Hi, next project. Small garages, body shops and joineries keep asking us for a screw compressor with its air tank and a refrigerated dryer in one machine: one delivery, one hose, one plug. Today they buy three boxes and plumb them badly. We'd build about 400 a year. To sell at the price they'll pay, I want parts and labour at or below €4,000 a machine, so watch the tooling.

What they need: at least 500 l/min at 8 bar, all day, in a room that can reach 40 °C. Body shops also run a blast gun that takes 1,100 l/min for half a minute, and the tank mustn't drop under 5 bar while they do. In steady running the pressure dew point should be +10 °C or lower. It stands where people work, so no more than 75 dB(A) at a metre. It has to fit a bay 2.1 m long and 0.75 m deep, under a shelf at 1.6 m, and weigh no more than 420 kg because of the tail lifts. It must move as one piece.

Supply is 400 V three-phase with neutral, 50 Hz, on a 16 A fuse. The shop's air hose ends in a G1/2 male thread. We sell in Europe, so the tank has to pass the pressure vessel rules, including a water test at 15 bar, and the electrics EN 60204-1. The customer's own mechanic will do the yearly service with hand tools: oil, filters and whatever else wears. Tell me plainly what you can't promise before we've tested one.

---

**What the air demand fixes**

1. **Motor: 4 kW.** I aim for 550 l/min, a tenth over the brief. A small screw needs roughly 7 kW per m³/min at 8 bar, so 4 kW. At 2890 rpm that is 13.2 N·m. The motor takes 7.9 A; with the dryer's 1.8 A on one phase, about 10 A of the 16 A. It starts in star, then delta, to spare the fuse.

2. **Tank: 265 l.** The blast gun takes 600 l/min more than the guaranteed delivery, so 300 l in half a minute. A start of about 5 s adds 42 l. From a load pressure of 6.5 bar, 342 / 265 = 1.3 bar leaves 5.2 bar. A 200 l tank would end at 4.8 bar.

**One machine in a 2.1 x 0.75 m bay**

3. **The tank lies down and is the frame.** With the cabinet behind a lying tank, the depth is 456 + 595 = 1051 mm: too deep. End to end they pass 2.1 m. An upright tank of about 500 mm diameter would fit (500 + 900 + 365 = 1765 mm long), but three units on the floor need a skid to move as one, which costs steel and mass. So cabinet and dryer stand on the tank, with the line filters between them. Four strap feet of 6 mm and two rails carry it.

4. **Shell: 456 mm diameter, 4 mm, P355.** Hoop stress away from the openings is 1.0 x 448 / (2 x 4) = 56 MPa at the 10 bar relief setting, and 84 MPa at the water test.

**Turning the screw without machined alignment**

5. **Two belts, not a coupling.** Motor and air end in line take about 666 mm and would fit the cabinet. But a coupling needs both shafts held in line by a machined bell housing. Belts accept a folded deck with slots, which serves the cost aim. Both pulleys are 125 mm, 360 mm apart. The motor slides 20 mm in to fit the belts and 25 mm out to tension them.

6. **Rotors: 70 mm bores, 105 mm long, 4 and 6 lobes, 56 mm apart.** The tips are ground to 69.8 mm, a gap of 0.10 mm. Bore and pin positions, bearing play, runout and heat add up to 0.095 mm, so a smaller gap could touch. Roller bearings carry both ends; paired thrust bearings at the discharge end hold the end gap at 0.05 mm.

7. **Intake valve with a floating disc.** Suction on the 36 mm seat pulls with about 102 N; the return spring holds the disc shut with 136 N. To load, pilot air pushes the piston down. The disc then floats on its stem, and a weak spring seats it when the flow stops, even if the piston is still down.

**Keeping the oil in and the heat out**

8. **Swirl separator, then a spin-on element.** The minimum pressure valve has 104 N on an 18 mm seat, so it lifts at about 4 bar and keeps pressure for the oil circuit. Its poppet also stops the tank blowing back.

9. **One cooler block for oil and air.** Eighteen tubes take oil and seven take air. A blank tube and a vented space part them, so a leak shows outside. One fan serves both. I estimate 70 W/K for the oil side: 3.3 kW puts the oil 47 K over its cooling air, which the motor warms: above 87 °C on a 40 °C day.

10. **A closed cabinet for the noise.** Air enters through a foam mat in the rear door and leaves through the roof. Foam lines three doors, two upper panels and part of the roof. The drive deck stands on rubber mounts.

**Dry air at the hose**

11. **The dryer comes after the tank.** Before the tank it would see only the compressor's flow, but also hotter, wetter air. After it, the tank has already cooled the air and dropped water. The price is that a burst passes through the dryer at twice its normal flow.

12. **Precooler and evaporator share one shell.** Incoming air is cooled by outgoing air in 18 copper tubes, then crosses the chilled fins.

13. **Controls.** The stop button sits 1265 mm above the floor and drops motor, fan, solenoid and dryer. The main switch can be padlocked from outside.

**Making 400 a year**

- Cabinet, deck, guards and dryer case: laser-cut and folded steel, with no press tools. Inside bend radii mostly equal the thickness, and corners are relieved. One post serves all four corners, one foot all four places.
- Air end housings: sand-cast iron, with 1.5° draft and 3 mm fillets on most faces. In each casting, the bores that set the rotor gaps are cut in one set-up.
- Rotors: C45, turned, milled on five axes, ground and balanced.
- Filter heads and bowls: 800 of each a year, enough for gravity dies.
- Tank and separator: rolled or sawn shells, spun ends, welded.
- Cooler: extruded tubes and folded fins, furnace brazed; threaded bosses are welded on afterwards.
- Controller case, back and keypad: moulded. These tools are the hardest to justify at this volume.
- Bought: motor, belts, pulleys, bearings, seals, spin-on elements, fans, refrigerant compressor, switchgear, ball, safety and solenoid valves, and hoses.

**Order of assembly**

1. Weld, water-test and paint the tank.
2. Fit the discharge housing to the rotor housing. Mesh the rotors and slide them in, then fit inlet cover, bearings, end cover, seal cover and intake valve.
3. Build motor and air end on the deck, fit the belts, and set the deck on the cabinet base.
4. Add separator, posts, belt guard, electric box, and the roof with its cooler.
5. Fit hoses, wiring and upper panels, then the air filter's element and hood; fill with oil.
6. Put the delivery pipe into the cabinet's coupling. Let the cabinet down on the tank, so that the pipe's free end enters its union, and bolt it.
7. Braze, leak-test and charge the dryer; add pipes and filters, and let it down on its platform.
8. Tighten the pipe unions, wire up the dryer, close the electric box and hang the doors. Check earthing and rotation, then run under load.

**Check against the brief**

- 500 l/min at 8 bar: to be tested. I estimate 237 cm³ a turn, so 685 l/min swept; 550 needs 80 % of that.
- Blast gun: not shown. The 5.2 bar against 5 leaves out refilling the separator, which is vented at each stop. That must be added, and the load pressure raised to suit; to be tested along with the delivery.
- Dew point +10 °C: to be tested; I expect about +7 °C in steady running. It will rise during a burst.
- 75 dB(A): to be tested.
- All day at 40 °C: to be tested, standing in the bay. The planned trip is at 105 °C.
- Bay and shelf: met, 1827 x 654 x 1432 mm over plugs and bolt heads, against 2100 x 750 x 1600.
- 420 kg: met. The design mass is 336 kg; adding up the pieces gives nearer 370 kg dry, so the first one gets weighed.
- Moves as one piece: met; everything stands on the tank.
- 16 A supply: met, about 10 A running. The starting current is to be tested. One mains cable feeds everything; its plug isn't in the model yet.
- G1/2 hose: met, at the outlet valve.
- Vessel rules and EN 60204-1: to be assessed; the water test is to be done. The main switch must be within reach in the bay's left gap, or move to the front.
- Yearly service with hand tools: missed while the machine stands in the bay. The oil's filler, drain and sight glass and the inlet mat lie behind the rear door, so it must be drawn forward first. After that, to be tried; the tightest job is the air filter, whose hood lifts out with 13 mm to spare under the fan motor. Before release, the oil points and the mat must come within reach without moving the machine. Still to be worked out: how filler and drain are piped past the drive to the front door, with the filler's lip still at the highest oil level; how the level is read from there; and how the mat is drawn out, or the air inlet moved, without starving the cooler or letting out more noise. The model doesn't have this change yet: it still has them behind the rear door.
- €4,000: not costed; prices, tools and hours must be added up before release. Belts, folded steel, sand castings, repeated parts and the tank as frame serve it.

**Weak spots still open**

- The rotor tips have only 0.005 mm beyond the worst stack, which leaves out the rotors' bending. Once that is worked out, the gap must grow to suit.
- The air end needs about 12.7 of the motor's 13.2 N·m, so there is no room to speed it up. Belt loss may take the rest, in a cabinet warmer than the room; unless a heat sum clears it, the motor must be a size larger.
- The doors are keyed but have no interlocks; the main switch must be off and padlocked before work. Either the guards behind them prove enough in the risk assessment, or the doors get switches.
- The tank is drained by hand, daily.
- The rear must stay clear, because the cooling air enters there. A bay 0.75 m deep leaves only about 0.1 m behind the machine, and the roof's warm air can return there under the shelf. If the bay test runs hot, a baffle must part them.

design.py (build123d, millimetres) builds the pieces and their assembly, and ends with product, the parts list, where each made piece names the folder of its shop programs. Its other words: bodies: what moves as one, the first standing still; joins: how the copies of a body hold; joints: a tree, each at 0 in the pose drawn; stops: copies that meet at the end of a range; couples: gears, screws, belts and cables; springs: their two ends; order: each copy with the way it comes from, and how far; show: about six seconds of the product at work; yearly: how many are made in a year; spec: the ratings, loads, sizes and flows of such a product; drives: what moves each axis; tools: tool points with their payload; harnesses: wires and cables with their ends, holds and runs, cut to length; fills: oil, gas, sand, potting or vacuum in a vessel, not drawn; tolerances: datums, sizes and fits that matter, by piece. Part 1 of 12:

FILE: design.py
"""Tank-mounted screw compressor, 4 kW, 8 bar, with a 270 l receiver and a refrigerated dryer.
x runs along the receiver from the cabinet's left wall, y from the receiver's axis to the rear, z up from the floor."""
import math
from collections import namedtuple
from functools import cache

from build123d import *


UP, DOWN, LEFT, RIGHT, FRONT, REAR = (0, 0, 1), (0, 0, -1), (-1, 0, 0), (1, 0, 0), (0, -1, 0), (0, 1, 0)
BOTH = (-1, 1)
HOME = Location()
CUT = Mode.SUBTRACT
DRAFT, CAST_FILLET, DRILL_POINT = 1.5, 3, 140
GROOVE_WIDTH, GROOVE_DEPTH, RADIAL_DEPTH = 1.3, 0.75, 0.825  # of an O-ring's groove, in cords: in a face, and round a piston or rod

# Threads: major diameter, pitch. G sizes to ISO 228.
G18, G14, G38, G12, G34, G2 = (9.73, 0.907), (13.16, 1.337), (16.66, 1.337), (20.96, 1.814), (26.44, 1.814), (59.61, 2.309)
PORT_L = {G18: 8.5, G14: 12.5, G38: 12.5, G12: 14.5, G34: 16.5}  # full thread of an ISO 1179 port
COARSE = {2: 0.4, 3: 0.5, 4: 0.7, 5: 0.8, 6: 1, 8: 1.25, 10: 1.5}
CLEAR = {3: 3.4, 4: 4.5, 5: 5.5, 6: 6.6, 8: 9, 10: 11}
FLATS = {3: 5.5, 4: 7, 5: 8, 6: 10, 8: 13, 10: 15}
FLANGE_HEAD = {5: (5.4, 11.8), 6: (6.6, 14.2), 8: (8.1, 18), 10: (9.2, 22)}  # DIN 6921: head height, flange
WELD_NUT_HOLE = {6: 8, 8: 10.5, 10: 12.5}  # DIN 929
SHEET_SCREW, SHEET_PILOT, SHEET_CLEAR, CLINCH_HOLE, CLINCH_KNURL, STUD_FLANGE = 4.8, 3.7, 5.5, 8.7, 8.78, 0.8

# Unions by bore: port thread, stud length, hexagon, nut thread, nut hexagon, passage, hose outside
UNION = {10: (G38, 12, 22, 18, 22, 10, 17), 12: (G12, 14, 27, 24, 30, 12, 20), 19: (G34, 16, 32, 30, 36, 19, 28)}
UNION_NOSE, STOP_VALVE_NOSE, ELBOW_RISE, ELBOW_NOSE, NUT_GRIP, HOSE_START = 24, 40, 38, 40, 11, 16
LONG_NOSE, LONG_NECK = 46, 18  # the discharge coupling's hexagon stands beyond the end cover and its screws
TUBE_SEAT, CONE_D, CONE_ANGLE, CUTTING_RING = 8.5, 18.3, 24, (21, -4.5, 5)  # ISO 8434-1 size 16 S; the ring's outside, edge and back
# Mini ball valves: thread, bore, length, male length, female depth, hexagon, ball, height
VALVE_G14, VALVE_G12 = (G14, 8, 42, 9, PORT_L[G14], 20, 11.2, 27), (G12, 10, 48, 10.5, PORT_L[G12], 25, 14, 30)

# Receiver, 270 l
TANK_X, TANK_Z, TANK_D, TANK_WALL, SHELL_L = 897, 326, 456, 4, 1522
TANK_R = TANK_D / 2
HEAD_SKIRT, HEAD_RISE = 11, 108
GIRTH_WELD_W, WELD_CROWN, WELD_LEG = 14, 2, 5
BACKING_R, BACKING_W, BACKING_T, BACKING_GAP, PLUG_RING = TANK_R - TANK_WALL, 20, 3, 2, (60, 68, 2.5)
BOSS_D, BOSS_L, BOSS_PROUD, PLUG_FLATS, PLUG_HEAD = 80, 26, 14, 65, 17
FOOT_X, FOOT_W, FOOT_T, FOOT_OUT, FOOT_IN, FOOT_KNEE, ANCHOR_Y = (371, 1426), 140, 6, 282, 128, 112, 200
FOOT_NECK, FOOT_HEEL_Y = (205, 186), 86  # where the outer leg turns upright; where the inner leg meets the shell
RAIL_DROP, RAIL_SLOPE, RAIL_T, WEB_T, BRIDGE_T = 30, 54, 5, 8, 2
BRACKET_X, WEB_X, BRACKET_T, BRACKET_FLANGE, BRACKET_HALF = (225, 687), 1527, 6, 60, 270
BRACKET_KNEE_Z, BRACKET_TOE = 513, (200, 451)
WEB_HALF, WEB_KNEE_Z, WEB_TOE = 259, 558, (204, 482)
PAD_W, PAD_T, PAD_ANGLE, PAD_CORNER = 72, 4, 66, 12
CABINET_BOLT_X, CABINET_BOLT_Y = 36, 232  # from the bracket's back
PLATFORM_X, PLATFORM_L, PLATFORM_HALF, PLATFORM_Z, PLATFORM_T, PLATFORM_DROP, PLATFORM_LIP = 1554, 372, 280, 616, 5, 96, 23
DRYER_MOUNTS = [(x, y) for x in (1420, 1680) for y in (-228, 228)]
SOCKET_D, SOCKET_THREAD_L = 32, 17
INLET_X, INLET_Z, OUTLET_X, OUTLET_Z, RELIEF_X, RELIEF_Y, RELIEF_Z = 1039, 602, 1185, 616, 1057, -105, 608
SOCKET_FOOT_Z, RELIEF_FOOT_Z = 545, 510
DRAIN_X, DRAIN_Z, DRAIN_RUN, DRAIN_D, DRAIN_BORE, DRAIN_BEND, DRAIN_SOCKET_L = 1606, 61, 84, 21.3, 16.1, 34, 50

# Cabinet
CAB_L, CAB_W, FLOOR_Z, EAVES_Z, ROOF_Z = 900, 595, 605, 1385, 1425
BASE_T, BASE_H, BASE_LIP, BASE_END_H, BASE_LEG, BASE_LEG_TOP = 3, 80, 45, 31, 50, 86
FORK_X, FORK_Z, FORK_W, FORK_H = 223, 557, 150, 42
POST_T, POST_FRONT, POST_SIDE, POST_LIP, PLATE_T, PLATE_W = 1.5, 122, 80, 24, 3, 31
POST_MID_Z, POST_H = (FLOOR_Z + EAVES_Z) / 2, EAVES_Z - FLOOR_Z
POST_BOLTS = ((98, 17), (17, 58))  # from the corner
PANEL_T, PANEL_DEPTH, PANEL_GAP, PANEL_SCREW_IN, BOX_SCREW_IN = 1.2, 25, 2, 14, 17.5
FRONT_W, SIDE_W = CAB_L - 2 * (POST_FRONT + PANEL_GAP), CAB_W - 2 * (POST_SIDE + PANEL_GAP)
FRONT_SEAM_Z, SIDE_SEAM_Z, DOOR_GAP = 1149, 1210, 5  # lower edges of the upper panels
FRONT_SCREW_Z, SIDE_SCREW_Z, BOX_SCREW_Z = (1185, 1305), (1235, 1305), (895, 1095)
FRONT_LATCH_X, SIDE_LATCH_X, LATCH_DROP, CAM_REACH, CAM_W, CAM_T, CAM_RAMP, CAM_SQUARE = 160, 125, 50, 62, 19, 4, 2.8, 8
DOOR_PIN_X, DOOR_PIN_IN, DOOR_TILT = 150, 17, 17
DOOR_SIDE_DEPTH, DOOR_LIP, EDGE_SEAL_W, EDGE_SEAL_T, TOP_SEAL_W, TOP_SEAL_T = 21, 10.5, 8, 6, 10, 7.5  # both seals are squeezed by a third
EARTH_TAB_AT, EARTH_TAB_H, STRAP_STUD_AT, LINING_RISE = (-80, 22), 14, (-160, 70), 40
LINING_T, MAT_Y, MAT_W, MAT_H, MAT_T, INLET_SLOT, INLET_WEB = 20, 250, 540, 400, 12, (40, 8), 8  # the rear door lets in 650 m3/h of cooling air
MAT_LIP, MAT_GRIP = 14, 10  # the rails squeeze the mat's edges by a sixth
GRID_T, GRID_FOOT, GRID_COUNT, GRID_PITCH, GRID_WEB, GRID_STUD_Y = 1.5, 22, (10, 7), (52, 50), 4, 150
PADS = {"Front lining": (620, 430, LINING_T), "Side lining": (380, 490, 15), "Left lining": (380, 490, 10),
        "Rear panel lining": (600, 205, LINING_T), "Left panel lining": (380, 145, LINING_T), "Roof lining": (250, 560, LINING_T)}  # sound-damping foam
ROOF_BOLT_X, ROOF_BOLT_Y, VENT_D, VENT_PITCH = 230, 236, 10, 15
NOTCH_Y, NOTCH_W = -139, 44
CONTROLLER_X, CONTROLS_Z, STOP_X = 448, 1265, 562

# Pipework and line filters
PIPE_D, PIPE_BORE, PIPE_BEND, LINE_Z = 16, 12, 32, 1240
PREFILTER, FINE_FILTER = (1200, -204), (1175, 167)
FILTER_HALF, FILTER_TOP, FILTER_D, FILTER_RING_D, FILTER_RING_Z, FILTER_BOSS_W, BOSS_BLEND_ARC = 52, 24, 76, 88, (-55, -22), 37, 46
BOWL_NECK_D, BOWL_D, BOWL_FLUTE_Z, BOWL_END_Z, BOWL_BOSS_Z = 82, 72, -120, -243, -252
FILTER_SEAT_Z, BOWL_NOSE_D, BOWL_RING_Z, BOWL_THREAD_Z, BOWL_BORE, BOWL_BOSS_H, ELEMENT_NECK = -30, 72, -34, -43, 63, 20, 12
BOWL_THREAD, ELEMENT_THREAD = (FILTER_D, 2), (24, 1.5)
OUTFLOW_R, OUTFLOW_W, OUTFLOW_SWEEP, OUTFLOW_TOP = 24, 16, 128, 15
GAUGE_TEE_H, GAUGE_PORT_Z = 48, 18

# Air end: z runs from the discharge face to the pulley, the female rotor lies at +x
AIR_END_X, AIR_END_Y, SHAFT_Z = 662, -46, 771
ROTOR_D, ROTOR_L, ROTOR_CENTRES, MALE_LOBES, FEMALE_LOBES, MALE_WRAP = 70, 105, 56, 4, 6, 300
TRAIL_FLANK, LEAD_FLANK = [(-10, 0), (-9.3, 4), (-7, 11.6), (-4, 12.6), (0, 12.6)], [(0, 12.6), (10, 12.6), (16.6, 6.7), (18.6, 0)]  # of the generating rack
FEMALE_ADDENDUM, FLANK_GAP, END_GAP, JOURNAL_FIT = 1.4, 0.05, 0.05, 0.015
TIP_GAP, BORE_POSITION, PIN_POSITION, TIP_RUNOUT = 0.1, 0.02, 0.025, 0.01  # the gap covers 0.045 of two bores and two pin holes, 0.03 of bearing and seat play, 0.005 of runout and 0.015 of heat
TIP_D = ROTOR_D - 2 * TIP_GAP
HOUSING_L, HOUSING_R, FLANGE_R, FLANGE_T, FLANGE_BOLT_R, FLANGE_SEAL_R = 105.3, 43, 61, 14, 51, 40
COVER_R, COVER_T, COVER_BOLT_R, COVER_SEAL_R = 42, 10, 35.5, 29.5
DISCHARGE_L, REAR_BEARING_Z, FRONT_BEARING_Z, INLET_END_Z, SHIM_T, SHOULDER, LOCK_NUT_W = 72, -14, 117, 141, 2, 3, 9
MALE_BEARING, FEMALE_BEARING = (25, 52, 15), (20, 47, 14)  # bore, outside, width: ISO 15 series 02
NECK_STEP, LIP_SEAL, SHAFT_END_D, SHAFT_END_Z, KEY_Z, KEY_L, KEYWAY = 5, (40, 7), 24, 192, 174, 32, (7.97, 4)  # DIN 3760 seal; DIN 6885 key 8 x 7, P9
INLET_PAD, INLET_PAD_Y, INLET_PAD_Z, INLET_BOLT, THROAT_D = 76, 66, 63, 30, 60
INLET_PORT_R, INLET_PORT_W, INLET_PORT_DEPTH, INLET_PORT_ARCS = 28, 13, 4, ((36, 232), (144, -200))  # axial ports: start and sweep round each rotor
# The discharge port follows both flanks, and opens at a volume ratio of 4.5; its tongue covers the mesh, which lies open to the inlet
DISCHARGE_PORT = [(22.5, -4.5, 1.6), (24.7, -11.5, 8), (29.3, -18.3, 3), (33.9, -10.5, 8), (35, -4.5, 1.6), (39, -4.5, 1.6), (40.5, -12, 10), (47.5, -20.5, 1.6),
                  (40, -22, 10), (33.5, -27, 2.5), (28, -21.6, 3), (19.5, -22.8, 15), (10.5, -19.5, 1.6), (17, -12, 10), (18.5, -4.5, 1.6)]
PORT_DEPTH, PASSAGE_D, PASSAGE_Y, DISCHARGE_Y, DISCHARGE_BOSS, SENSOR_Z = 8, 19, -28, -63, 42, -33
PORT_SKIN, PORT_ROOM, PORT_ROOM_H = 4, (29, -25, 26, 16, 6), 5  # the cored room behind the port
JET_X, JET_Z, SCAVENGE_X, GALLERY_X, REAR_FEED_Z, FRONT_FEED_Z, OIL_SLOT_W = -72, 36, 108, -50, -7, 135.5, 6
REAR_DRAIN_R, REAR_DRAIN_ANGLE = 21.5, -35  # about the female rotor
DOWEL_D, DOWEL_L, DOWEL_ANGLE, DOWEL_SLOT_L = 6, 16, 43.5, 8
AIR_END_FOOT_Y, AIR_END_FOOT_X, AIR_END_FOOT_Z = -70, (-14, 70), (36, 69)
# Intake valve and air filter
INTAKE_H, INTAKE_BORE, INTAKE_ROD, INTAKE_STROKE, INTAKE_PISTON_Z, INTAKE_ROOF_Z, INTAKE_SPRING_Z = 50, 27, 10, 10, 32, 43, -3
INTAKE_SEAT_Z, INTAKE_SEAT_D, INTAKE_NECK_D, INTAKE_NECK_L, INTAKE_TOP_Z, INTAKE_FLANGE_T, INTAKE_SEAL_D = 70, 36, 42, 20, 118, 8, 68
DISC_D, DISC_HUB_D, DISC_H, FACING_T, FLAP_BORE, BLEED_R = 44, 28, 9, 2, 12, 10.5
DISC_STEM, DISC_STEM_FLAT, DISC_SPRING_L, DISC_CAP_D, FACING_KEY = (6, 22), 2.3, 14, 11, 1
INTAKE_LEAD_Z, ROD_GROOVE_D = 12, INTAKE_ROD + 4 * RADIAL_DEPTH
PILOT_Z, BLOW_DOWN_X, BLOW_DOWN_Z, PUSH_IN_L, VALVE_THREAD = 41.5, -35, 87, 16, (30, 1.5)
AIR_FILTER_D, AIR_FILTER_H, AIR_FILTER_CAP, AIR_FILTER_CAP_Z = 150, 100, (118, 68, 4), (12, 104)  # the hood squeezes both caps by 0.5
AIR_FILTER_SEAM_Z, AIR_FILTER_LIFT, SNORKEL_Z = 58, 52, 81  # it parts at half height: hood and element lift out 13 under the fan's motor

# Drive
DECK_X, DECK_Y, DECK_Z, DECK_T, DECK_DROP = (108, 850), (-195, 70), 659, 4, 46
DECK_MOUNTS = [(x, y) for x in (141, 817) for y in (-160, 5)]  # clear of the motor's bolts over the whole take-up
MOTOR_X, MOTOR_Y, SLACKEN, TAKE_UP = 302, -180, 20, 25  # the motor slides in to fit the belts, and out to tension them
MOTOR_TRAVEL, SLOT_SHIFT = SLACKEN + TAKE_UP, (SLACKEN - TAKE_UP) / 2
BOLT_BAR_L, BOLT_BAR_W, MOTOR_BOLT_L = 184, 25, 35
MOTOR_H, MOTOR_A, MOTOR_B, MOTOR_C, MOTOR_FOOT_T, MOTOR_FOOT_HALF = 112, 190, 140, 70, 14, 112  # IEC 60072 frame 112M, B3
MOTOR_SHAFT_D, MOTOR_SHAFT_L, MOTOR_D, MOTOR_L, MOTOR_COWL_L, MOTOR_BOX, MOTOR_BOX_TOP = 28, 60, 220, 332, 88, 112, 164
MOTOR_ENTRY, MOTOR_EYE = (0, 136, -176), (0, 114, -26)
MOTOR_BOX_Z, SHIELD_RIB_X, COWL_TAPER, COWL_MESH, COWL_PITCH = -100, range(-78, 79, 12), (24, 34), 7, 9
PULLEY_D, PULLEY_W, PULLEY_Y, GROOVES, GROOVE_ANGLE, BELT_PITCH_W = 125, 28, -236, (8, 20), 38, 8.5  # ISO 4183 SPZ
BELT_SECTION, COG_D, SPAN_COGS, WRAP_COGS = (1.8, -6.2), 5, 40, 18
BUSH_D, BUSH_L, BUSH_TAPER, BUSH_SCREW, BUSH_PCD = 57, 25.4, 4, (9.53, 1.588), 54  # taper bush 1610
STAND_W, STAND_L, STAND_EAR, STAND_T, STAND_BOLT = 150, 90, 44, 5, (106, 28)
LUG_X = MOTOR_X + MOTOR_FOOT_HALF + SLACKEN + WELD_LEG  # the lug and its welds stand clear of the slackened motor's foot
LUG_T, LUG_SCREW_Z, LUG_SPAN, TENSION_SCREW_L = 10, 9, 70, 70
DECK_SLOT_X, DECK_SLOT, DECK_SLOT_Z = (185, 365, 485, 605, 785), (50, 14), 628
GUARD_X, GUARD_H, GUARD_DEPTH, GUARD_EAR, GUARD_LIP, GUARD_BOLT_Y = (205, 776), 162, 58, 24, 44, 55
GUARD_BACK_T, GUARD_LEG_X, GUARD_LEG_W, GUARD_SLOT_W, SHUTTER_SCREW_Y = 2, 210, 80, 43, 69  # a driver passes the pulley
SHAFT_COLLAR = (42, 39, 15)  # outside, bore, length: it ends 4 before the motor

# Oil separator
SEP_X, SEP_Y, SEP_D, SEP_WALL, SEP_BOTTOM_Z, SEP_TOP_Z, SEP_SKIRT, SEP_RISE = 555, 160, 219, 4, 722, 970, 5, 55
SEP_FLANGE_D, SEP_FLANGE_T, SEP_BOLT_R, SEP_LEG_BOLT, SEP_LEG_H, SEP_DRAIN_ANGLE = 224, 16, 98, 88, 155, 140
SEP_RING_T, SEP_SPIGOT_L = 26, 4  # the flange closes the shell; its bolt holes are blind
# The sump holds 2.6 l at the sight glass, 14 under the air end's oil jet, and 3.1 l at the filler's lip; the vortex tube ends 100 above that
SWIRL_Y, SWIRL_Z, FILLER_ANGLE, FILLER_Z, SIGHT_Z, OIL_SOCKET_R, WIDE_SOCKET_D = 80, 910, 135, 783, 757, 124, 38
SEP_BORE, SEP_SEAL_D, SEP_LEG_T, SWIRL_SOCKET_L, OIL_SOCKET_L = 140, 153, 5, 64, 24
BLOCK_L, BLOCK_W, BLOCK_H, PLINTH_Z, GALLERY_Z, RISER_Y, SCAVENGE_Z = 160, 96, 86, 26, 54, 22, 69.5
MIST_X, OIL_FILTER_X, THERMOSTAT_X, OIL_PORT_Y, BYPASS_D, BYPASS_L = 42, -38, -56, 20, 12, 30
THERMOSTAT_GAP, THERMOSTAT_STROKE, THERMOSTAT_TRAVEL = 5, 6, 10  # until the bypass is shut; at 85 C; with its over-travel
VORTEX_TUBE, VORTEX_SEAT, STANDPIPE, STANDPIPE_Z, DIP_TUBE = (70, 64, 110), (69, 12), (12, 10, 75), 61.5, (13.5, 8.9, 295)  # tubes: outside, bore, length
NIPPLE_THREAD, THERMOSTAT_THREAD, STANDPIPE_FIT_L = (20, 1.5), (22, 1.5), 6
MPV_SIZE, MPV_L, MPV_BORE, MPV_SEAT_Z, MPV_PORT_X, MPV_PORT_Z, MPV_STROKE, MPV_SCREW, MPV_SEAL_D = 50, 50, 20, 12, 30, 24, 6, 19, 24
POPPET_D, POPPET_H, POPPET_STEM, MPV_PISTON_L, MPV_RING_Z, MPV_SPRING_L, CHECK_SPRING_L = 22, 6, (6, 14), 24, 20, 32, 12
# Oil cooler and aftercooler, one block under the roof's vents
COOLER_X, COOLER_Y, COOLER_Z, COOLER_PORT_X = 640, -36, 1353, 218
CORE_L, CORE_DEPTH, TUBES, TUBE_W, TUBE_WALL, TUBE_PORTS = 350, 50, 26, 4, 1.3, 8  # 7 tubes for the air, 18 for the oil, which sheds 70 W/K
FIN_H, FIN_T, FIN_PITCH, FIN_WALLS = 10, 0.2, 2, 173
HEADER_W, HEADER_H, HEADER_WALL, HEADER_BACK, HEADER_FILLET = 31, 60, 4.5, 11, 10  # sized for metal that the furnace has left soft
TUBE_PLATE_T, SIDE_BAR_W, SIDE_BAR_T, COOLER_BOLT_X = 4, 20, 3, 150
CORE_W = TUBES * TUBE_W + (TUBES + 1) * FIN_H
AIR_BAFFLE_Y, OIL_BAFFLE_Y, AIR_IN_Y, OIL_IN_Y, OIL_OUT_Y = (-84, -70), 56, -161, 130, 0  # two plates and a dead tube part air from oil
BOSS_SIZE, BOSS_HOLE, COOLER_BOSS_L = 32, 28.1, 20
SHROUD_L, SHROUD_H, OIL_HOSE_X, FEED_HOSE_X = 390, 90, 290, 420
BAR_SLEEVE, BAR_VENT_X = (13, 7, HEADER_H - 2 * SIDE_BAR_T - 0.1), 165
COOLER_FAN_Y = -14  # off the middle, so that the separator element lifts past its guard
# Axial fans: impeller, motor, its length before and behind the guard, guard to shroud
COOLER_FAN, DRYER_FAN = (318, 115, 28, 50, 53), (220, 84, 25, 40, 45)

# Electric box behind the left door
BOX_W, BOX_H, BOX_BACK_X, BOX_Z, BOX_LIP, LID_TAB_AT = 380, 400, 160, 925, 16, (-20, -160)
CHASSIS_W, CHASSIS_H, CHASSIS_Y, CHASSIS_RISE, DIN_RAIL_L, DIN_RAIL_Y, WIRING_DUCT = 316, 290, 20, 16, 310, 70, (30, 60)
BOX_FRAME_W, BOX_FRAME_T, BOX_OPENING = 385, 1.5, (354, 368)
LID_W, LID_H, LID_RIM, LID_GASKET_T, LID_SCREW_AT, LID_SCREW_L = 384, 398, 8, 10, 105, 16  # the rim stops on the frame, with the gasket squeezed by a third
MAIN_SWITCH_Y, MAIN_SWITCH_Z = -72, BOX_Z + CHASSIS_Y - DIN_RAIL_Y
HANDLE_PLATE, HANDLE_PLATE_T, HANDLE_H, HANDLE_THREAD, SWITCH_HUB, SWITCH_SHAFT = 65, 14, 33, (22, 1.5), (16, 15), (6, 85)
PANEL_TIES = (322, 1296), (325, 1258), (352, 1212), (600, 1202), (700, 1202), (530, 1180), (500, 1202), (660, 1180)  # x, z
POST_TIES, GUARD_TIES = ((850, 800), (850, 1060), (815, 1050), (815, 930)), ((735, 840), (655, 840))
MAINS_GLAND, DRYER_FEED_GLAND = (75, -76), (852, -215)
EARTH_STUDS = [  # host, number of lugs, foot, axis
    ("Electric box-1", 2, (BOX_BACK_X - PANEL_T, -55, 775), LEFT), ("Electric box-1", 1, (60, 10, BOX_Z - BOX_H / 2), DOWN), ("Cabinet base-1", 2, (45, -30, FLOOR_Z), UP),
    ("Drive deck-1", 1, (133, -30, DECK_Z), UP), ("Light post-1", 1, (60, POST_T - CAB_W / 2, 1312), REAR), ("Roof-1", 1, (60, -185, ROOF_Z - POST_T), DOWN),
]
FERRULE_L, LUG_THICKNESS, LINK_REACH, LINK_BEND, DUCT_PITCH, DUCT_SLOT = 5, 1, 22, 9, 12.5, 8
FEED_CABLE_D, FLEX_D, SIGNAL_CABLE_D, FIRST_CLIP_AT, CLIP_X, CLIP_Y, CLIP_RISE = 8, 6, 5, (105, -205), range(170, 691, 130), -264, 6.5
# Controller, stop button and keys
BEZEL_W, BEZEL_H, BEZEL_PROUD = 118, 84, 8
CASE_W, CASE_H, CASE_DEPTH, CASE_WALL, CASE_FILLET, ROOT_FILLET, BOARD_Z, BOARD_T = 110, 76, 26, 2, 0.8, 0.5, -6.2, 1.6
BOARD_W, BOARD_H, KEY_SWITCH_H, KEY_GAP, PLUG_OPENINGS = 105, 71, 1.6, 0.3, ((-7, 27, 68, 20), (-24, -10, 46, 16))
DISPLAY_X, DISPLAY_Y, DISPLAY_W, DISPLAY_H, DISPLAY_HEADER = -3, 2, 62, 23, (-13, 15.5)
SOCKETS = {  # pluggable terminals on the board's back: pitch, middle, nets from pin 1 on
    "J1": (5.08, (-22, 27), ("24V", "GND", "MAIN", "DELTA", "STAR", "FAN", "DRYER")), "J2": (5.08, (4, 27), ("24V", "24V_RUN")), "J3": (5.08, (18, 27), ("LOAD", "GND")),
    "J4": (3.81, (-36, -10), ("CT1", "CT2", "CT3", "CT_COM")), "J5": (3.81, (-21, -10), ("PT100", "GND")), "J6": (3.81, (-10.5, -10), ("P_FEED", "P_IN")),
}
BUTTON, BUTTONS = 12, [(-34.5 + 16 * k, -23) for k in range(5)] + [(45, 12), (45, -5)]
KEY_MAT_T, KEY_WEB_W, KEY_WEB_H, KEY_WEB_T = 1, 1.3, 3, 0.58
LAMPS = [(47, -18 - 5.5 * k) for k in range(3)]
CASE_POSTS = [(x, y) for x in (-48, 40) for y in (-30, 30)]
STOP_DISC_D, STOP_DISC_T, STOP_COLLAR_D, STOP_HEAD_D, STOP_RISE, STOP_TRAVEL = 62, 0.8, 29.5, 40, 28, 5
KEY_HANGS_AT, BOW_W, BOW_H, KEY_LENGTH = (9, -39), 48, 28, 55

# Dryer case
DRYER_X0, DRYER_X1, DRYER_HALF, DRYER_FLOOR_Z, DRYER_TOP_Z, DRYER_RIM, DRYER_BASE_T = 1365, 1730, 327, 658, 1180, 28, 2
DRYER_X, DRYER_W, DRYER_H = (DRYER_X0 + DRYER_X1) / 2, DRYER_X1 - DRYER_X0, DRYER_TOP_Z - DRYER_FLOOR_Z
SKIN_T, SKIN_LIP, STILE_W, STILE_DEPTH, FASCIA_DEPTH = 1, 8, 23.5, 30, 20
FASCIA_W, FASCIA_H = DRYER_W - 2 * (SKIN_T + STILE_W), DRYER_H - DRYER_RIM - 1
GRILLE_Y, GRILLE_Z, GRILLE_COUNT, GRILLE_HOLE, GRILLE_PITCH = 68.5, 830.5, (11, 10), 24, 31.3
SKIN_SCREW_Y, SKIN_SCREW_Z, HOOK_Y = 254, 1171, 270
POCKET_X, POCKET_Z, POCKET_W, POCKET_H, POCKET_DEPTH = 1616, 1032.5, 98, 161, 14
DEW_GAUGE_Z, DEW_GAUGE_D, DEW_GAUGE_SCREW_R, DRYER_SWITCH_Z = 1065, 64, 36, 986
PORT_X, PORT_Y, PORT_D, PORT_TOP_Z, HANGER_SCREW_X = 1457, (-94, 210), 34, 1212, 50
DRYER_STRAP_STUDS, DRYER_TAB_Z, STRAP_LOOP = ((2, (1455, -265)), (1, (1620, 265))), (735, 715), 50  # number of lugs, place
DRYER_GLAND = (1406, -140)  # in the floor, so that both sides come off with the feed in place
# Dryer's exchanger: precooler round the evaporator in one shell; places along it are y
EXCHANGER_Z, EXCHANGER_D, EXCHANGER_WALL, TUBE_SHEET_Y, TUBE_SHEET_T, END_PLATE_T, JACKET_T = 1085, 133, 3, (-118, 184), 6, 8, 10
WATER_ROOM_L, DRY_ROOM_L, PORT_FOOT_R, WEEP_D, WEEP_R, MESH_Y, MESH_L = 80, 44, 61, 2, 61.5, -157, 24
PRECOOLER_TUBE, PRECOOLER_TUBES, PRECOOLER_R, TUBE_PROUD, SHELL_BAFFLE_Y, SHELL_BAFFLE_ARC = (10, 8), 18, 52, 2, range(-66, 140, 50), 240
BARREL_D, BARREL_BORE, BARREL_Y, BAFFLE_T, BAFFLE_PLAY, DRAIN_NOTCH_D = 80, 77, (-166, 160), 1, 0.6, 5
CHILLER_BAFFLE_Y, CHILLER_FIN_H, FINS_A_PASS, CHILLER_BELL_Y, TAIL_Y, TAIL_ELBOW_REACH = range(-100, 141, 40), 58, 14, -136, -232, 20
EXCHANGER_LEG_Y, EXCHANGER_LEG_W, EXCHANGER_LEG_T, EXCHANGER_LEG_DEPTH, SADDLE_DROP, LEG_BOLT, GROMMET_HOLE = (-100, 172), 80, 2, 28, 58, (22, 17), 9.5
TRAP_Y, TRAP_D, TRAP_BORE, TRAP_Z, TRAP_CAP_T, TRAP_FLOOR_T, TRAP_NECK, CONDENSATE_Z, CONDENSATE_Y = -180, 60, 56, (910, 1000), 4, 10, (22, 19, 22), 770, 295
# Dryer's refrigerant circuit
COIL_X, COIL_Y, COIL_Z, COIL_ROWS, COIL_PITCH, COIL_FIN_W, COIL_FIN_PITCH, COIL_FINS, COIL_PLATE_W = 1701, (-75, 185), 815, 12, 25, 30, 2.7, 95, 36
COPPER_D, COPPER_BORE, COPPER_BEND, COIL_HOLE, BELL_Y, SOCKET_DEPTH, DRYER_SHROUD_X = 7.94, 6.54, 20, 8.1, -92, 8, 1640
EXPANDED_D, EXPANDED_BORE, EXPANDED_L, BELL_D = 8.18, 6.83, 272, 9.2  # the hairpins are laced with 0.16 of play, then expanded
HERMETIC_AT, HERMETIC_D, HERMETIC_H, HERMETIC_FOOT_R, HERMETIC_MOUNT_H, ACCUMULATOR_AT, ACCUMULATOR_H = (1584, -190), 110, 212, 78, 20, (0, -85), 207
DRIER_Y, DRIER_Z, CAPILLARY_D, CAPILLARY_BORE, CAPILLARY_Z, PRESSURE_SWITCH_Y, PRESSURE_SWITCH_H = -215, (722, 822), 2.5, 1.1, 915, (-170, -130), 55
WINDING_Z, WINDING_R, WINDING_PITCH, WINDING_TURNS = 860, 22, 4, 8  # the capillary is 1.6 m long
SUCTION_Z, SUCTION_BRANCHES, SLEEVE_D, BYPASS_Y, BYPASS_Z, BYPASS_REACH, BRANCH_D, BRANCH_BORE, BRANCH_SEAT = 945, (65, 36), 20, -118, 1000, 24, 4.76, 3.36, 2.6
# Both lines leave the compressor in a loop: a sway of 1 mm makes under 25 MPa, and they ring near 70 and 115 Hz, clear of its 48 and 97
HOT_LOOP_Z, SUCTION_LOOP_X, SUCTION_RISER, SUCTION_LOOP_Z = 1135, 1680, (1635, -285), (770, 920)
BRANCH_SADDLE_L, BRANCH_SADDLE_T, BRANCH_SADDLE_H = 16, 1, 11
BYPASS_NECK, BYPASS_SHOULDER, VALVE_BRACKET_T, VALVE_BRACKET_Y, VALVE_BRACKET_H = (10, 1), 12, 2, (-14, 40), 83
# Dryer's terminal box
JUNCTION_AT, JUNCTION_L, JUNCTION_W, JUNCTION_H, JUNCTION_LIP, JUNCTION_RAIL_Y, DRYER_RAIL_L, CABLE_PITCH, CAPACITOR_AT = (1487, 82), 206, 164, 60, 16, 14, 195, 27, (1515, -160)
JUNCTION_GLAND_Z, LEG_TIES, SHROUD_TIE_Z = 24, ((13, 797), (13, 925), (25, 845)), (748, 718)


# ---------------------------------------------------------------- Features
# Those that return nothing add to, or cut from, the part being built.


def at(origin=(0, 0, 0), z=UP, x=None):
    """A place: its origin, and the ways of its z and x axes."""
    return Plane(Vector(origin), x_dir=x or (RIGHT if abs(Vector(z).X) < 1e-9 else Vector(UP).cross(Vector(z))), z_dir=z).location


def spot(place, *point):
    return (place * Pos(*point)).position


def way(place, direction):
    return spot(place, *direction) - place.position


def polar(radius, degrees):
    return radius * math.cos(math.radians(degrees)), radius * math.sin(math.radians(degrees))


def grid(xs, ys):
    return [(x, y) for x in xs for y in ys]


def rounded_path(points, radii, closed=False):
    """Lines from point to point, with an arc at each corner that has a radius."""
    points, corners = [Vector(p) for p in points], []
    for k, (p, radius) in enumerate(zip(points, radii)):
        if not radius:
            corners.append((p, None, p))
            continue
        back, on = (points[k - 1] - p).normalized(), (points[(k + 1) % len(points)] - p).normalized()
        half = math.acos(back.dot(on)) / 2
        leg = radius / math.tan(half)
        corners.append((p + back * leg, p + (back + on).normalized() * (radius / math.sin(half) - radius), p + on * leg))
    edges = []
    for k, (start, middle, end) in enumerate(corners):
        if middle is not None:
            edges.append(Edge.make_three_point_arc(start, middle, end))
        following = corners[(k + 1) % len(corners)][0]
        if (closed or k < len(corners) - 1) and (following - end).length > 1e-6:
            edges.append(Edge.make_line(end, following))
    return edges


def outline(points):
    """A closed outline in XY from (x, y) or (x, y, corner radius)."""
    return Wire(rounded_path([p[:2] for p in points], [p[2] if len(p) > 2 else 0 for p in points], closed=True))


def oblong(x, y, width, height, radius=0):
    return outline([(x + a * width / 2, y + b * height / 2, radius) for a, b in ((-1, -1), (1, -1), (1, 1), (-1, 1))])


def circle(x, y, d):
    return Wire.make_circle(d / 2, Plane((x, y, 0)))


def prism(wires, z0, z1, mode=Mode.ADD, place=HOME, pierced=()):
    """Extrudes one outline, or each of several, from z0 to z1."""
    add([place * Pos(0, 0, z0) * Solid.extrude(Face(w, list(pierced)), (0, 0, z1 - z0)) for w in (wires if isinstance(wires, list) else [wires])], mode=mode)


def block(x0, x1, y0, y1, z0, z1, mode=Mode.ADD, radius=0):
    prism(oblong((x0 + x1) / 2, (y0 + y1) / 2, abs(x1 - x0), abs(y1 - y0), radius), z0, z1, mode)


def revolved(profile, mode=Mode.ADD, place=HOME):
    """Revolves a closed profile of (r, z) or (r, z, corner radius) about z."""
    add(place * Solid.revolve(Plane.XZ * Face(outline(profile)), 360, Axis.Z), mode=mode)


def bosses(d, starts, direction, length, mode=Mode.ADD):
    add([Solid.make_cylinder(d / 2, length, Plane(Vector(p), z_dir=direction)) for p in starts], mode=mode)


def bores(d, starts, direction, depth):
    bosses(d, starts, direction, depth, CUT)


def round_bar(d, z0, z1, centres=((0, 0),), mode=Mode.ADD):
    bosses(d, [(x, y, min(z0, z1)) for x, y in centres], UP, abs(z1 - z0), mode)


def holes(d, z0, z1, centres=((0, 0),)):
    round_bar(d, z0, z1, centres, CUT)


def hexagon(flats, z0, z1, place=HOME):
    """A hexagon with its corners chamfered at 30 degrees."""
    corner, drop = flats / math.sqrt(3), 0.06 * flats
    bar = Pos(0, 0, z0) * Solid.extrude(Face(outline([polar(corner, 60 * k) for k in range(6)])), (0, 0, z1 - z0))
    cones = [(0, z0), (0.48 * flats, z0), (0.585 * flats, z0 + drop), (0.585 * flats, z1 - drop), (0.48 * flats, z1), (0, z1)]
    add(place * (bar & Solid.revolve(Plane.XZ * Face(outline(cones)), 360, Axis.Z)).solid())


def bent_section(points, t, r=None):
    """The section of a folded sheet: the points run along one face, the metal lies to their left, r is the inside radius."""
    r, points = r or t, [Vector(p) for p in points]
    normals = [Vector(UP).cross((b - a).normalized()) for a, b in zip(points, points[1:])]
    far = [p + (a + b) * (t / (1 + a.dot(b))) for p, a, b in zip(points, normals[:1] + normals, normals + normals[-1:])]
    lefts = [a.cross(b).Z > 0 for a, b in zip(normals, normals[1:])]
    near_side = rounded_path(points, [0, *(r + t if left else r for left in lefts), 0])
    far_side = rounded_path(far, [0, *(r if left else r + t for left in lefts), 0])
    return Wire([*near_side, Edge.make_line(points[-1], far[-1]), *far_side[::-1], Edge.make_line(far[0], points[0])])


def tray(length, width, t, walls, pierced=(), place=HOME):
    """A folded sheet, length x width outside, its face on z = 0, inside radius t, corners relieved.
    walls: {side: (height, lip)} for "+x", "+y", "-x", "-y"; a lip folds inward, a negative one outward."""
    bend = 2 * t
    sides = ("+x", "+y", "-x", "-y")
    reach = dict(zip(sides, (length / 2, width / 2) * 2))
    flat = {s: reach[s] - bend * (s in walls) for s in sides}
    plate = outline([(-flat["-x"], -flat["-y"]), (flat["+x"], -flat["-y"]), (flat["+x"], flat["+y"]), (-flat["-x"], flat["+y"])])
    solids = [Solid.extrude(Face(plate, list(pierced)), (0, 0, t))]
    for side, (height, lip) in walls.items():
        k, u = sides.index(side), reach[side]
        beside = sides[k - 1], sides[(k + 1) % 4]
        line = [(u - bend, 0), (u, 0), (u, height - t * (lip < 0))] + [(u - lip, height - t * (lip < 0))] * bool(lip)
        wall = Solid.extrude(Plane.XZ.offset(flat[beside[0]]) * Face(bent_section(line, t)), (0, flat[beside[0]] + flat[beside[1]], 0))
        for sign, other in zip(BOTH, beside):
            if other in walls:  # the wall runs on to close the corner
                wall += Solid.make_box(t, t - 0.2, height - bend * (1 + bool(lip)), Plane((u - t, sign * flat[other] - (t - 0.2) * (sign < 0), bend)))
                if side[1] == "y" and lip > 0 and walls[other][1] > 0:  # its lip stops short of the punch that folds the next wall
                    notch = height + 40
                    wall -= Solid.make_box(lip + 1, notch, bend, Plane((u - lip, sign * reach[other] - notch * (sign > 0), height - bend)))
        solids.append(Rot(0, 0, 90 * k) * wall)
    add([place * s for s in solids])


def all_round(height, lip=0):
    return {side: (height, lip) for side in ("+x", "+y", "-x", "-y")}


def bent_tube(points, d, bore, radius):
    """Sweeps a tube from corner to corner, with one bend radius."""
    start = Plane(Vector(points[0]), z_dir=Vector(points[1]) - Vector(points[0]))
    path = Wire(rounded_path(points, [0, *[radius] * (len(points) - 2), 0]))
    add(Solid.sweep(Face(Wire.make_circle(d / 2, start), [Wire.make_circle(bore / 2, start)] if bore else []), path))


def dished_end(d, wall, skirt, rise):
    """An elliptical head with its rim on z = 0."""
    for radius, height, mode in ((d / 2, rise, Mode.ADD), (d / 2 - wall, rise - wall, CUT)):
        crown = Edge.make_ellipse(radius, height, Plane((0, skirt, 0)), start_angle=0, end_angle=90)
        section = Wire([crown, *rounded_path([(0, skirt + height), (0, 0), (radius, 0), (radius, skirt)], [0] * 4)])
        add(Solid.revolve(Plane.XZ * Face(section), 360, Axis.Z), mode=mode)


def tapered(wires, z0, z1, mode=Mode.ADD, place=HOME, draft=DRAFT):
    """Extrudes outlines from z0 to z1, narrowing by a casting's draft."""
    faces = [Pos(0, 0, z0) * Face(w) for w in (wires if isinstance(wires, list) else [wires])]
    add([place * Solid.extrude_taper(f if f.normal_at().Z * (z1 - z0) > 0 else -f, (0, 0, z1 - z0), draft) for f in faces], mode=mode)


def blend(casting, radius=CAST_FILLET):
    """Fillets the corners that the last feature has made."""
    fillet(casting.edges(Select.NEW), radius)


def face_groove(shape, size, cord, z, sign):
    """An O-ring's groove in a face, on both sides of the outline shape(size)."""
    half = GROOVE_WIDTH * cord / 2
    prism(shape(size + half), z, z + sign * GROOVE_DEPTH * cord, CUT, pierced=[shape(size - half)])


def round_axis(radius):
    return circle(0, 0, 2 * radius)


def ring_groove(r, bore, z, cord=2):
    """The points of an O-ring's groove, upward, in a turned profile of radius r that runs in a bore."""
    floor, half = bore / 2 - RADIAL_DEPTH * cord, GROOVE_WIDTH * cord / 2
    return [(r, z - half), (floor, z - half), (floor, z + half), (r, z + half)]


def threaded_end(size, tip, shoulder):
    """The points of a turned thread from its chamfer to the end of its relief, which is two pitches wide (DIN 76)."""
    r, pitch, sign = size[0] / 2, size[1], math.copysign(1, shoulder - tip)
    root, relief = r - 0.75 * pitch, shoulder - 2 * pitch * sign
    return [(root, tip), (r, tip + 0.75 * pitch * sign), (r, relief), (root, relief), (root, shoulder)]


Hole = namedtuple("Hole", "mouths along d depth end finish size length", defaults=(None, None, 0))


def drilled(d, depth, mouths, along, end="point"):
    """Holes at full diameter to a depth; they end in the drill's "point", "flat" or "through"."""
    return Hole([Vector(m) for m in mouths], Vector(along), d, depth, end)


def tapped(size, length, mouths, along, end="point", depth=None):
    d, pitch = size if isinstance(size, tuple) else (size, COARSE[size])
    return drilled(round(d - pitch + 0.01, 1), depth or length + 3 * pitch * (end != "through"), mouths, along, end)._replace(finish="tap", size=(d, pitch), length=length)


def pipe_port(size, mouths, along, depth=None):
    return tapped(size, PORT_L[size], mouths, along, depth=depth)


def reamed(d, length, mouths, along, end="point"):
    return drilled(round(d - 0.2, 1), length + 1.5 * (end != "through"), mouths, along, end)._replace(finish="ream", size=(d, 0), length=length)


def level(z, centres=((0, 0),)):
    return [(x, y, z) for x, y in centres]


def drill(table):
    for hole in table:
        r, point = hole.d / 2, hole.d / 2 / math.tan(math.radians(DRILL_POINT / 2)) * (hole.end == "point")
        wall = [(hole.size[0] / 2, 0), (hole.size[0] / 2, hole.length)] if hole.finish else []
        wall += [(r, hole.length), (r, hole.depth)] * (hole.depth > hole.length)
        cutter = Solid.revolve(Plane.XZ * Face(outline([(0, 0), *wall, (0, hole.depth + point)])), 360, Axis.Z)
        add([Plane(mouth, z_dir=hole.along).location * cutter for mouth in hole.mouths], mode=CUT)


# ---------------------------------------------------------------- Parts list

PIECES, PLACES, SETS, JOINS, BODIES, JOINTS, STOPS, SPRINGS = {}, {}, {}, [], {"frame": []}, [], [], []
S235, DC01, GALVANISED, VESSEL_STEEL = "mild steel S235", "steel DC01", "galvanised steel DX51D", "pressure vessel steel P355"
BAR_ALUMINIUM, CAST_ALUMINIUM, FREE_STEEL, STAINLESS = "aluminium 6061-T6", "aluminium A356", "free-cutting steel 11SMnPb30", "stainless steel 304"
BRASS, SHEET_ALUMINIUM, FIN_ALUMINIUM, PROFILE_ALUMINIUM, CLAD_ALUMINIUM = "brass C360", "aluminium 5052-H32", "aluminium 1050-H14", "aluminium 6063-T6", "aluminium 3003 brazing sheet"
TANK_GREY, DARK_GREY, LIGHT_GREY, FILTER_GREY = "#687082 paint", "#59626f paint", "#98a7b1 paint", "#8b97a1 paint"


def piece(name, entry, *places):
    """Enters a piece in the parts list, with the place of each copy."""
    PIECES[name] = entry if "bought" in entry else {"folder": name.lower().replace(" ", "_"), **entry}
    PLACES[name] = list(places)


def from_stock(part, entry, name, *places):
    """Adds a named set of copies to a standard part that several units use."""
    before = PLACES.get(part, [])
    piece(part, entry, *before, *places)
    PLACES[name], SETS[name] = list(places), each(part)[len(before):]


def made(material, finish, *threads, **more):
    return {"material": material, "finish": finish, **({"threads": list(threads)} if threads else {}), **more}


def bought(name, material, finish, grams, *threads, **more):
    return {"bought": name, "grams": grams, **made(material, finish, *threads, **more)}


def standard(name):
    return {"bought": name}


def thread(size, start, direction, length, outside):
    d, pitch = size if isinstance(size, tuple) else (size, COARSE[size])
    start = Vector(0, 0, start) if isinstance(start, (int, float)) else Vector(start)
    return {"male": outside, "d": d, "pitch": pitch, "from": list(start), "to": list(start + Vector(direction) * length)}


def male(size, start, direction, length):
    return thread(size, start, direction, length, True)


def female(size, start, direction, length):
    return thread(size, start, direction, length, False)


def turned_thread(size, tip, shoulder):
    return male(size, tip, UP if shoulder > tip else DOWN, abs(shoulder - tip) - 2 * size[1])


def threads_in(table):
    return [female(hole.size, mouth, hole.along, hole.length) for hole in table if hole.finish == "tap" for mouth in hole.mouths]


def each(*names):
    """The copies of these pieces or sets; a copy's own name stands for itself."""
    return [copy for name in names for copy in SETS.get(name) or ([f"{name}-{k + 1}" for k in range(len(PLACES[name]))] if name in PLACES else [name])]


def place_of(copy):
    name, number = copy.rsplit("-", 1)
    return PLACES[name][int(number) - 1]


def copies(name, shape):
    return [place * shape for place in PLACES[name]]


def join(kind, host, *names):
    JOINS.extend([copy, each(host)[0], kind] for copy in each(*names))


def join_in_turn(kind, hosts, *names):
    """Shares the copies out evenly among the hosts."""
    JOINS.extend([copy, hosts[k * len(hosts) // len(each(*names))], kind] for k, copy in enumerate(each(*names)))


def moving(name, kind, parts, place, axis=UP, on="frame", **more):
    """A body and the joint that it moves on; the axis is in the place's coordinates."""
    BODIES[name] = each(*parts)
    JOINTS.append({"name": name, "type": kind, "on": on, "moves": name, "at": list(place.position), "axis": [round(v, 9) for v in way(place, axis)], **more})


def put(names, direction=None, travel=60, then=None, **more):
    """A step of assembly: the way that the pieces come from, and a further move if they come round a corner."""
    step = {"put": each(*([names] if isinstance(names, str) else names)), **more}
    if then:
        step["path"] = [list(Vector(direction) * travel), list(then)]
    elif direction is not None:
        step.update({"from": [round(v, 9) for v in direction], "travel": travel})
    return step


def put_each(name, travel, direction=UP, only=None, then=None):
    """One step a copy, each along its own axis."""
    return [put(copy, way(place, direction), travel, then) for k, (copy, place) in enumerate(zip(each(name), PLACES[name])) if only is None or k + 1 in only]


def put_alike(name, travel):
    """One step for all the copies whose axes point the same way."""
    ways = {}
    for copy, place in zip(each(name), PLACES[name]):
        ways.setdefault(tuple(round(v, 6) + 0 for v in way(place, UP)), []).append(copy)
    return [put(names, direction, travel) for direction, names in ways.items()]


def end_stops(joint, *pairs):
    """The pieces that meet at each end of a joint's range."""
    ends = next(j["range"] for j in JOINTS if j["name"] == joint)
    STOPS.extend({"joint": joint, "at": end, "between": each(*pair)} for end, pair in zip(ends, pairs))


def group(name, *steps):
    return {"group": name, "steps": list(steps)}

# ---------------------------------------------------------------- Standard parts


def shank(d, length):
    revolved([(0, 0), (d / 2, 0), (d / 2, 0.6 - length), (d / 2 - 0.5, -length), (0, -length)])


def flange_bolt(d, length):
    return bought(f"serrated hex flange bolt M{d} x {length}, class 8.8, zinc plated, DIN 6921", "steel, class 8.8", "zinc steel", round(0.0062 * d * d * (length + 3 * d), 1), male(d, -COARSE[d], DOWN, length - COARSE[d]))


def flange_nut(d):
    return bought(f"serrated flange nut M{d}, class 8, zinc plated, DIN 6923", "steel, class 8", "zinc steel", round(0.014 * d**3, 1), female(d, 0, UP, d))


def weld_nut(d):
    return bought(f"hexagon weld nut M{d}, DIN 929", "mild steel", "steel", round(0.011 * d**3, 1), female(d, 0, UP, 0.8 * d))


def weld_stud(d, length, flange):
    return bought(f"weld stud M{d} x {length} with {flange:g} mm flange, steel 4.8, copper plated", "mild steel", "copper", round(0.007 * d * d * length, 1), male(d, 1, UP, length - 1))


def weld_metal(seam, finish, grams):
    return bought(f"MAG welding wire ISO 14341-A G3Si1, as deposited {seam}", "mild steel", finish, grams)


def o_ring(bore, cord):
    return bought(f"O-ring {bore:g} x {cord:g}, FKM 75", "rubber FKM", "black rubber", round(0.0045 * (bore + cord) * cord**2, 1))


def sealing_ring(bore, outside, thickness):
    return bought(f"flat sealing ring DIN 7603 {bore} x {outside} x {thickness}, copper, for M{bore}", "copper", "copper", round(0.007 * (outside**2 - bore**2) * thickness, 1))


@cache
def make_flange_bolt(d, length):
    height, flange = FLANGE_HEAD[d]
    with BuildPart() as bolt:
        revolved([(0, 0), (flange / 2, 0), (flange / 2, 1.1), (0.45 * FLATS[d], 2.2), (0, 2.2)])
        hexagon(FLATS[d], 0.2, height)
        shank(d, length)
    return bolt.part


@cache
def make_flange_nut(d):
    with BuildPart() as nut:
        revolved([(0, 0), (FLANGE_HEAD[d][1] / 2, 0), (FLANGE_HEAD[d][1] / 2, 1.1), (0.45 * FLATS[d], 2.2), (0, 2.2)])
        hexagon(FLATS[d], 0.2, d)
        holes(d, 0, d)
    return nut.part


@cache
def make_nut(d, height, flats=None):
    with BuildPart() as nut:
        hexagon(flats or FLATS[d], 0, height)
        holes(d, 0, height)
    return nut.part


def make_weld_nut(d, height, flats):
    """Its collar centres it in the hole."""
    with BuildPart() as nut:
        prism(outline([polar(flats / math.sqrt(3), 60 * k) for k in range(6)]), 0, height)
        round_bar(WELD_NUT_HOLE[d] - 0.06, -0.6, 0)
        holes(d, -0.6, height)
    return nut.part


def make_hex_bolt(d, length):
    with BuildPart() as bolt:
        hexagon(FLATS[d], 0, round(0.66 * d, 1))
        shank(d, length)
    return bolt.part


@cache
def make_cap_screw(d, length):
    head, key = {5: (8.5, 4), 6: (10, 5), 8: (13, 6), 10: (16, 8)}[d]
    with BuildPart() as screw:
        revolved([(0, 0), (head / 2, 0), (head / 2, 0.9 * d), (head / 2 - 0.09 * d, d), (0, d)])
        shank(d, length)
        prism(outline([polar(key / math.sqrt(3), 60 * k) for k in range(6)]), 0.45 * d, d, CUT)
    return screw.part


@cache
def make_pan_screw(d, length, pointed=False):
    head, height = {2: (4, 1.6), 2.2: (4.2, 1.8), 2.9: (5.5, 2.4), 3: (5.6, 2.4), 4.8: (9.1, 4)}[d]
    with BuildPart() as screw:
        revolved([(0, 0), (head / 2, 0), (head / 2, height, height / 2), (0, height)])
        if pointed:
            revolved([(0, 0), (d / 2, 0), (d / 2, 0.8 * d - length), (0.1 * d, -length), (0, -length)])
        else:
            shank(d, length)
        prism([oblong(0, 0, head / 2, head / 8), oblong(0, 0, head / 8, head / 2)], height / 2, height, CUT)  # cross recess
    return screw.part


def make_set_screw(d, length, orifice=0):
    with BuildPart() as screw:
        shank(d, length)
        prism(outline([polar(d / 2 / math.sqrt(3), 60 * k) for k in range(6)]), -0.39 * d, 0, CUT)
        if orifice:
            holes(orifice, -length, 0)
    return screw.part


def make_sheet_screw():
    return make_pan_screw(SHEET_SCREW, 9.5, True)


def short_bolts(name, *places):
    from_stock("Flange bolt", flange_bolt(6, 12), name, *places)


def sheet_screws(name, *places):
    from_stock("Tapping screw", standard("TAPPING 4.8x9.5"), name, *places)


def screw_sets(name, *sets):
    """Enters the tapping screws of one unit, and gives the copies of each set."""
    sheet_screws(name, *[place for places in sets for place in places])
    screws = iter(each(name))
    return [[next(screws) for _ in places] for places in sets]


def make_weld_stud(d, length, flange):
    with BuildPart() as stud:
        revolved([(0, 0), (flange / 2, 0), (flange / 2, STUD_FLANGE), (d / 2, STUD_FLANGE), (d / 2, length), (0, length)])
    return stud.part


def make_dowel(d, length):
    with BuildPart() as pin:
        round_bar(d, 0, length)
        chamfer(pin.edges().filter_by(GeomType.CIRCLE), 0.1 * d)
    return pin.part


@cache
def make_ring(outside, bore, length):
    """A plain ring: a length of tube, a shim, or a coil spring at its fitted length."""
    with BuildPart() as ring:
        round_bar(outside, 0, length)
        holes(bore, 0, length)
    return ring.part


COILS = {}  # wire, outside, fitted length, free length, active coils


def add_spring(name, body, place, *coil, on="frame"):
    """A compression spring, seated at its place."""
    COILS[name] = coil
    piece(name, made("spring steel", "steel"), place)
    SPRINGS.append({"copy": f"{name}-1", "from": [on, list(place.position)], "to": [body, list(spot(place, 0, 0, coil[2]))]})


def make_spring(name):
    wire, outside, fitted = COILS[name][:3]
    return make_ring(outside, outside - 2 * wire, fitted)


def make_clinch_nut():
    with BuildPart() as nut:
        revolved([(3, -0.9), (CLINCH_KNURL / 2, -0.9), (CLINCH_KNURL / 2, 0), (5.5, 0), (5.5, 4), (3, 4)])
    return nut.part


def make_o_ring(bore, cord):
    with BuildPart() as ring:
        Torus((bore + cord) / 2, cord / 2)
    return ring.part


def make_tube(points, d, bore, radius):
    """A bent tube or hose, with its origin at the first point."""
    with BuildPart() as tube:
        bent_tube([Vector(p) - Vector(points[0]) for p in points], d, bore, radius)
    return tube.part


def coupling(bore, seal="face seal", length=UNION_NOSE):
    port, stud, _, nut = UNION[bore][:4]
    name = {G38: "G3/8", G12: "G1/2", G34: "G3/4"}[port]
    return bought(f"{'long ' * (length > UNION_NOSE)}straight stud coupling {name} to M{nut} x 1.5, {seal}", "steel", "zinc steel", round(bore * length / 4),
                  male(port, 0, DOWN, stud), male((nut, 1.5), length, DOWN, 13))


def elbow(bore, seal="face seal", rise=ELBOW_RISE):
    port, stud, _, nut = UNION[bore][:4]
    name = {G12: "G1/2", G34: "G3/4"}[port]
    return bought(f"adjustable stud elbow {name} to M{nut} x 1.5, {seal}, {rise} high", "steel", "zinc steel", 13 * bore + rise, male(port, 0, DOWN, stud), male((nut, 1.5), (ELBOW_NOSE, 0, rise), LEFT, 15))


def nose(place, length=UNION_NOSE):
    """The sealing face of a straight coupling."""
    return place * Pos(0, 0, length)


def elbow_nose(place, rise=ELBOW_RISE):
    return place * at((ELBOW_NOSE, 0, rise), RIGHT)


@cache
def make_coupling(bore, length=UNION_NOSE, neck=0):
    port, stud, flats, nut, _, passage, _ = UNION[bore]
    with BuildPart() as body:
        round_bar(port[0], -stud, 0)
        if neck:
            round_bar(flats - 0.2, 0, neck + 1)
        hexagon(flats, neck, length - 16)
        round_bar(nut - 3, length - 16, length - 13)
        round_bar(nut, length - 13, length)
        holes(passage, -stud, length)
    return body.part


@cache
def make_elbow(bore, rise=ELBOW_RISE):
    port, stud, flats, nut, _, passage, _ = UNION[bore]
    half = nut / 2 + 1.5
    with BuildPart() as body:
        block(-half - 2, half, -half, half, rise - half - 4, rise + half + 2)
        chamfer(body.edges(), 2.5)
        round_bar(port[0], -stud, rise)
        hexagon(flats + 3, 0, 10)  # lock nut
        bosses(nut - 4, [(0, 0, rise)], RIGHT, ELBOW_NOSE)
        bosses(nut, [(ELBOW_NOSE, 0, rise)], LEFT, 15)
        holes(passage + 1, -stud, rise + passage / 2 + 1)
        bores(passage, [(0, 0, rise)], RIGHT, ELBOW_NOSE)
    return body.part


def ball_valve(size):
    port, _, length, stud, depth = size[:5]
    name = "compact air ball valve, G1/2 male and female, bore 10, wing handle, 16 bar" if port == G12 else "drain ball valve G1/4, male to female, short lever, 15 bar"
    return name, male(port, 0, DOWN, stud), female(port, length - stud, DOWN, depth)


def valve_stem(place, size):
    return place * at((0, 0, size[2] / 2 - size[3]), RIGHT, UP)
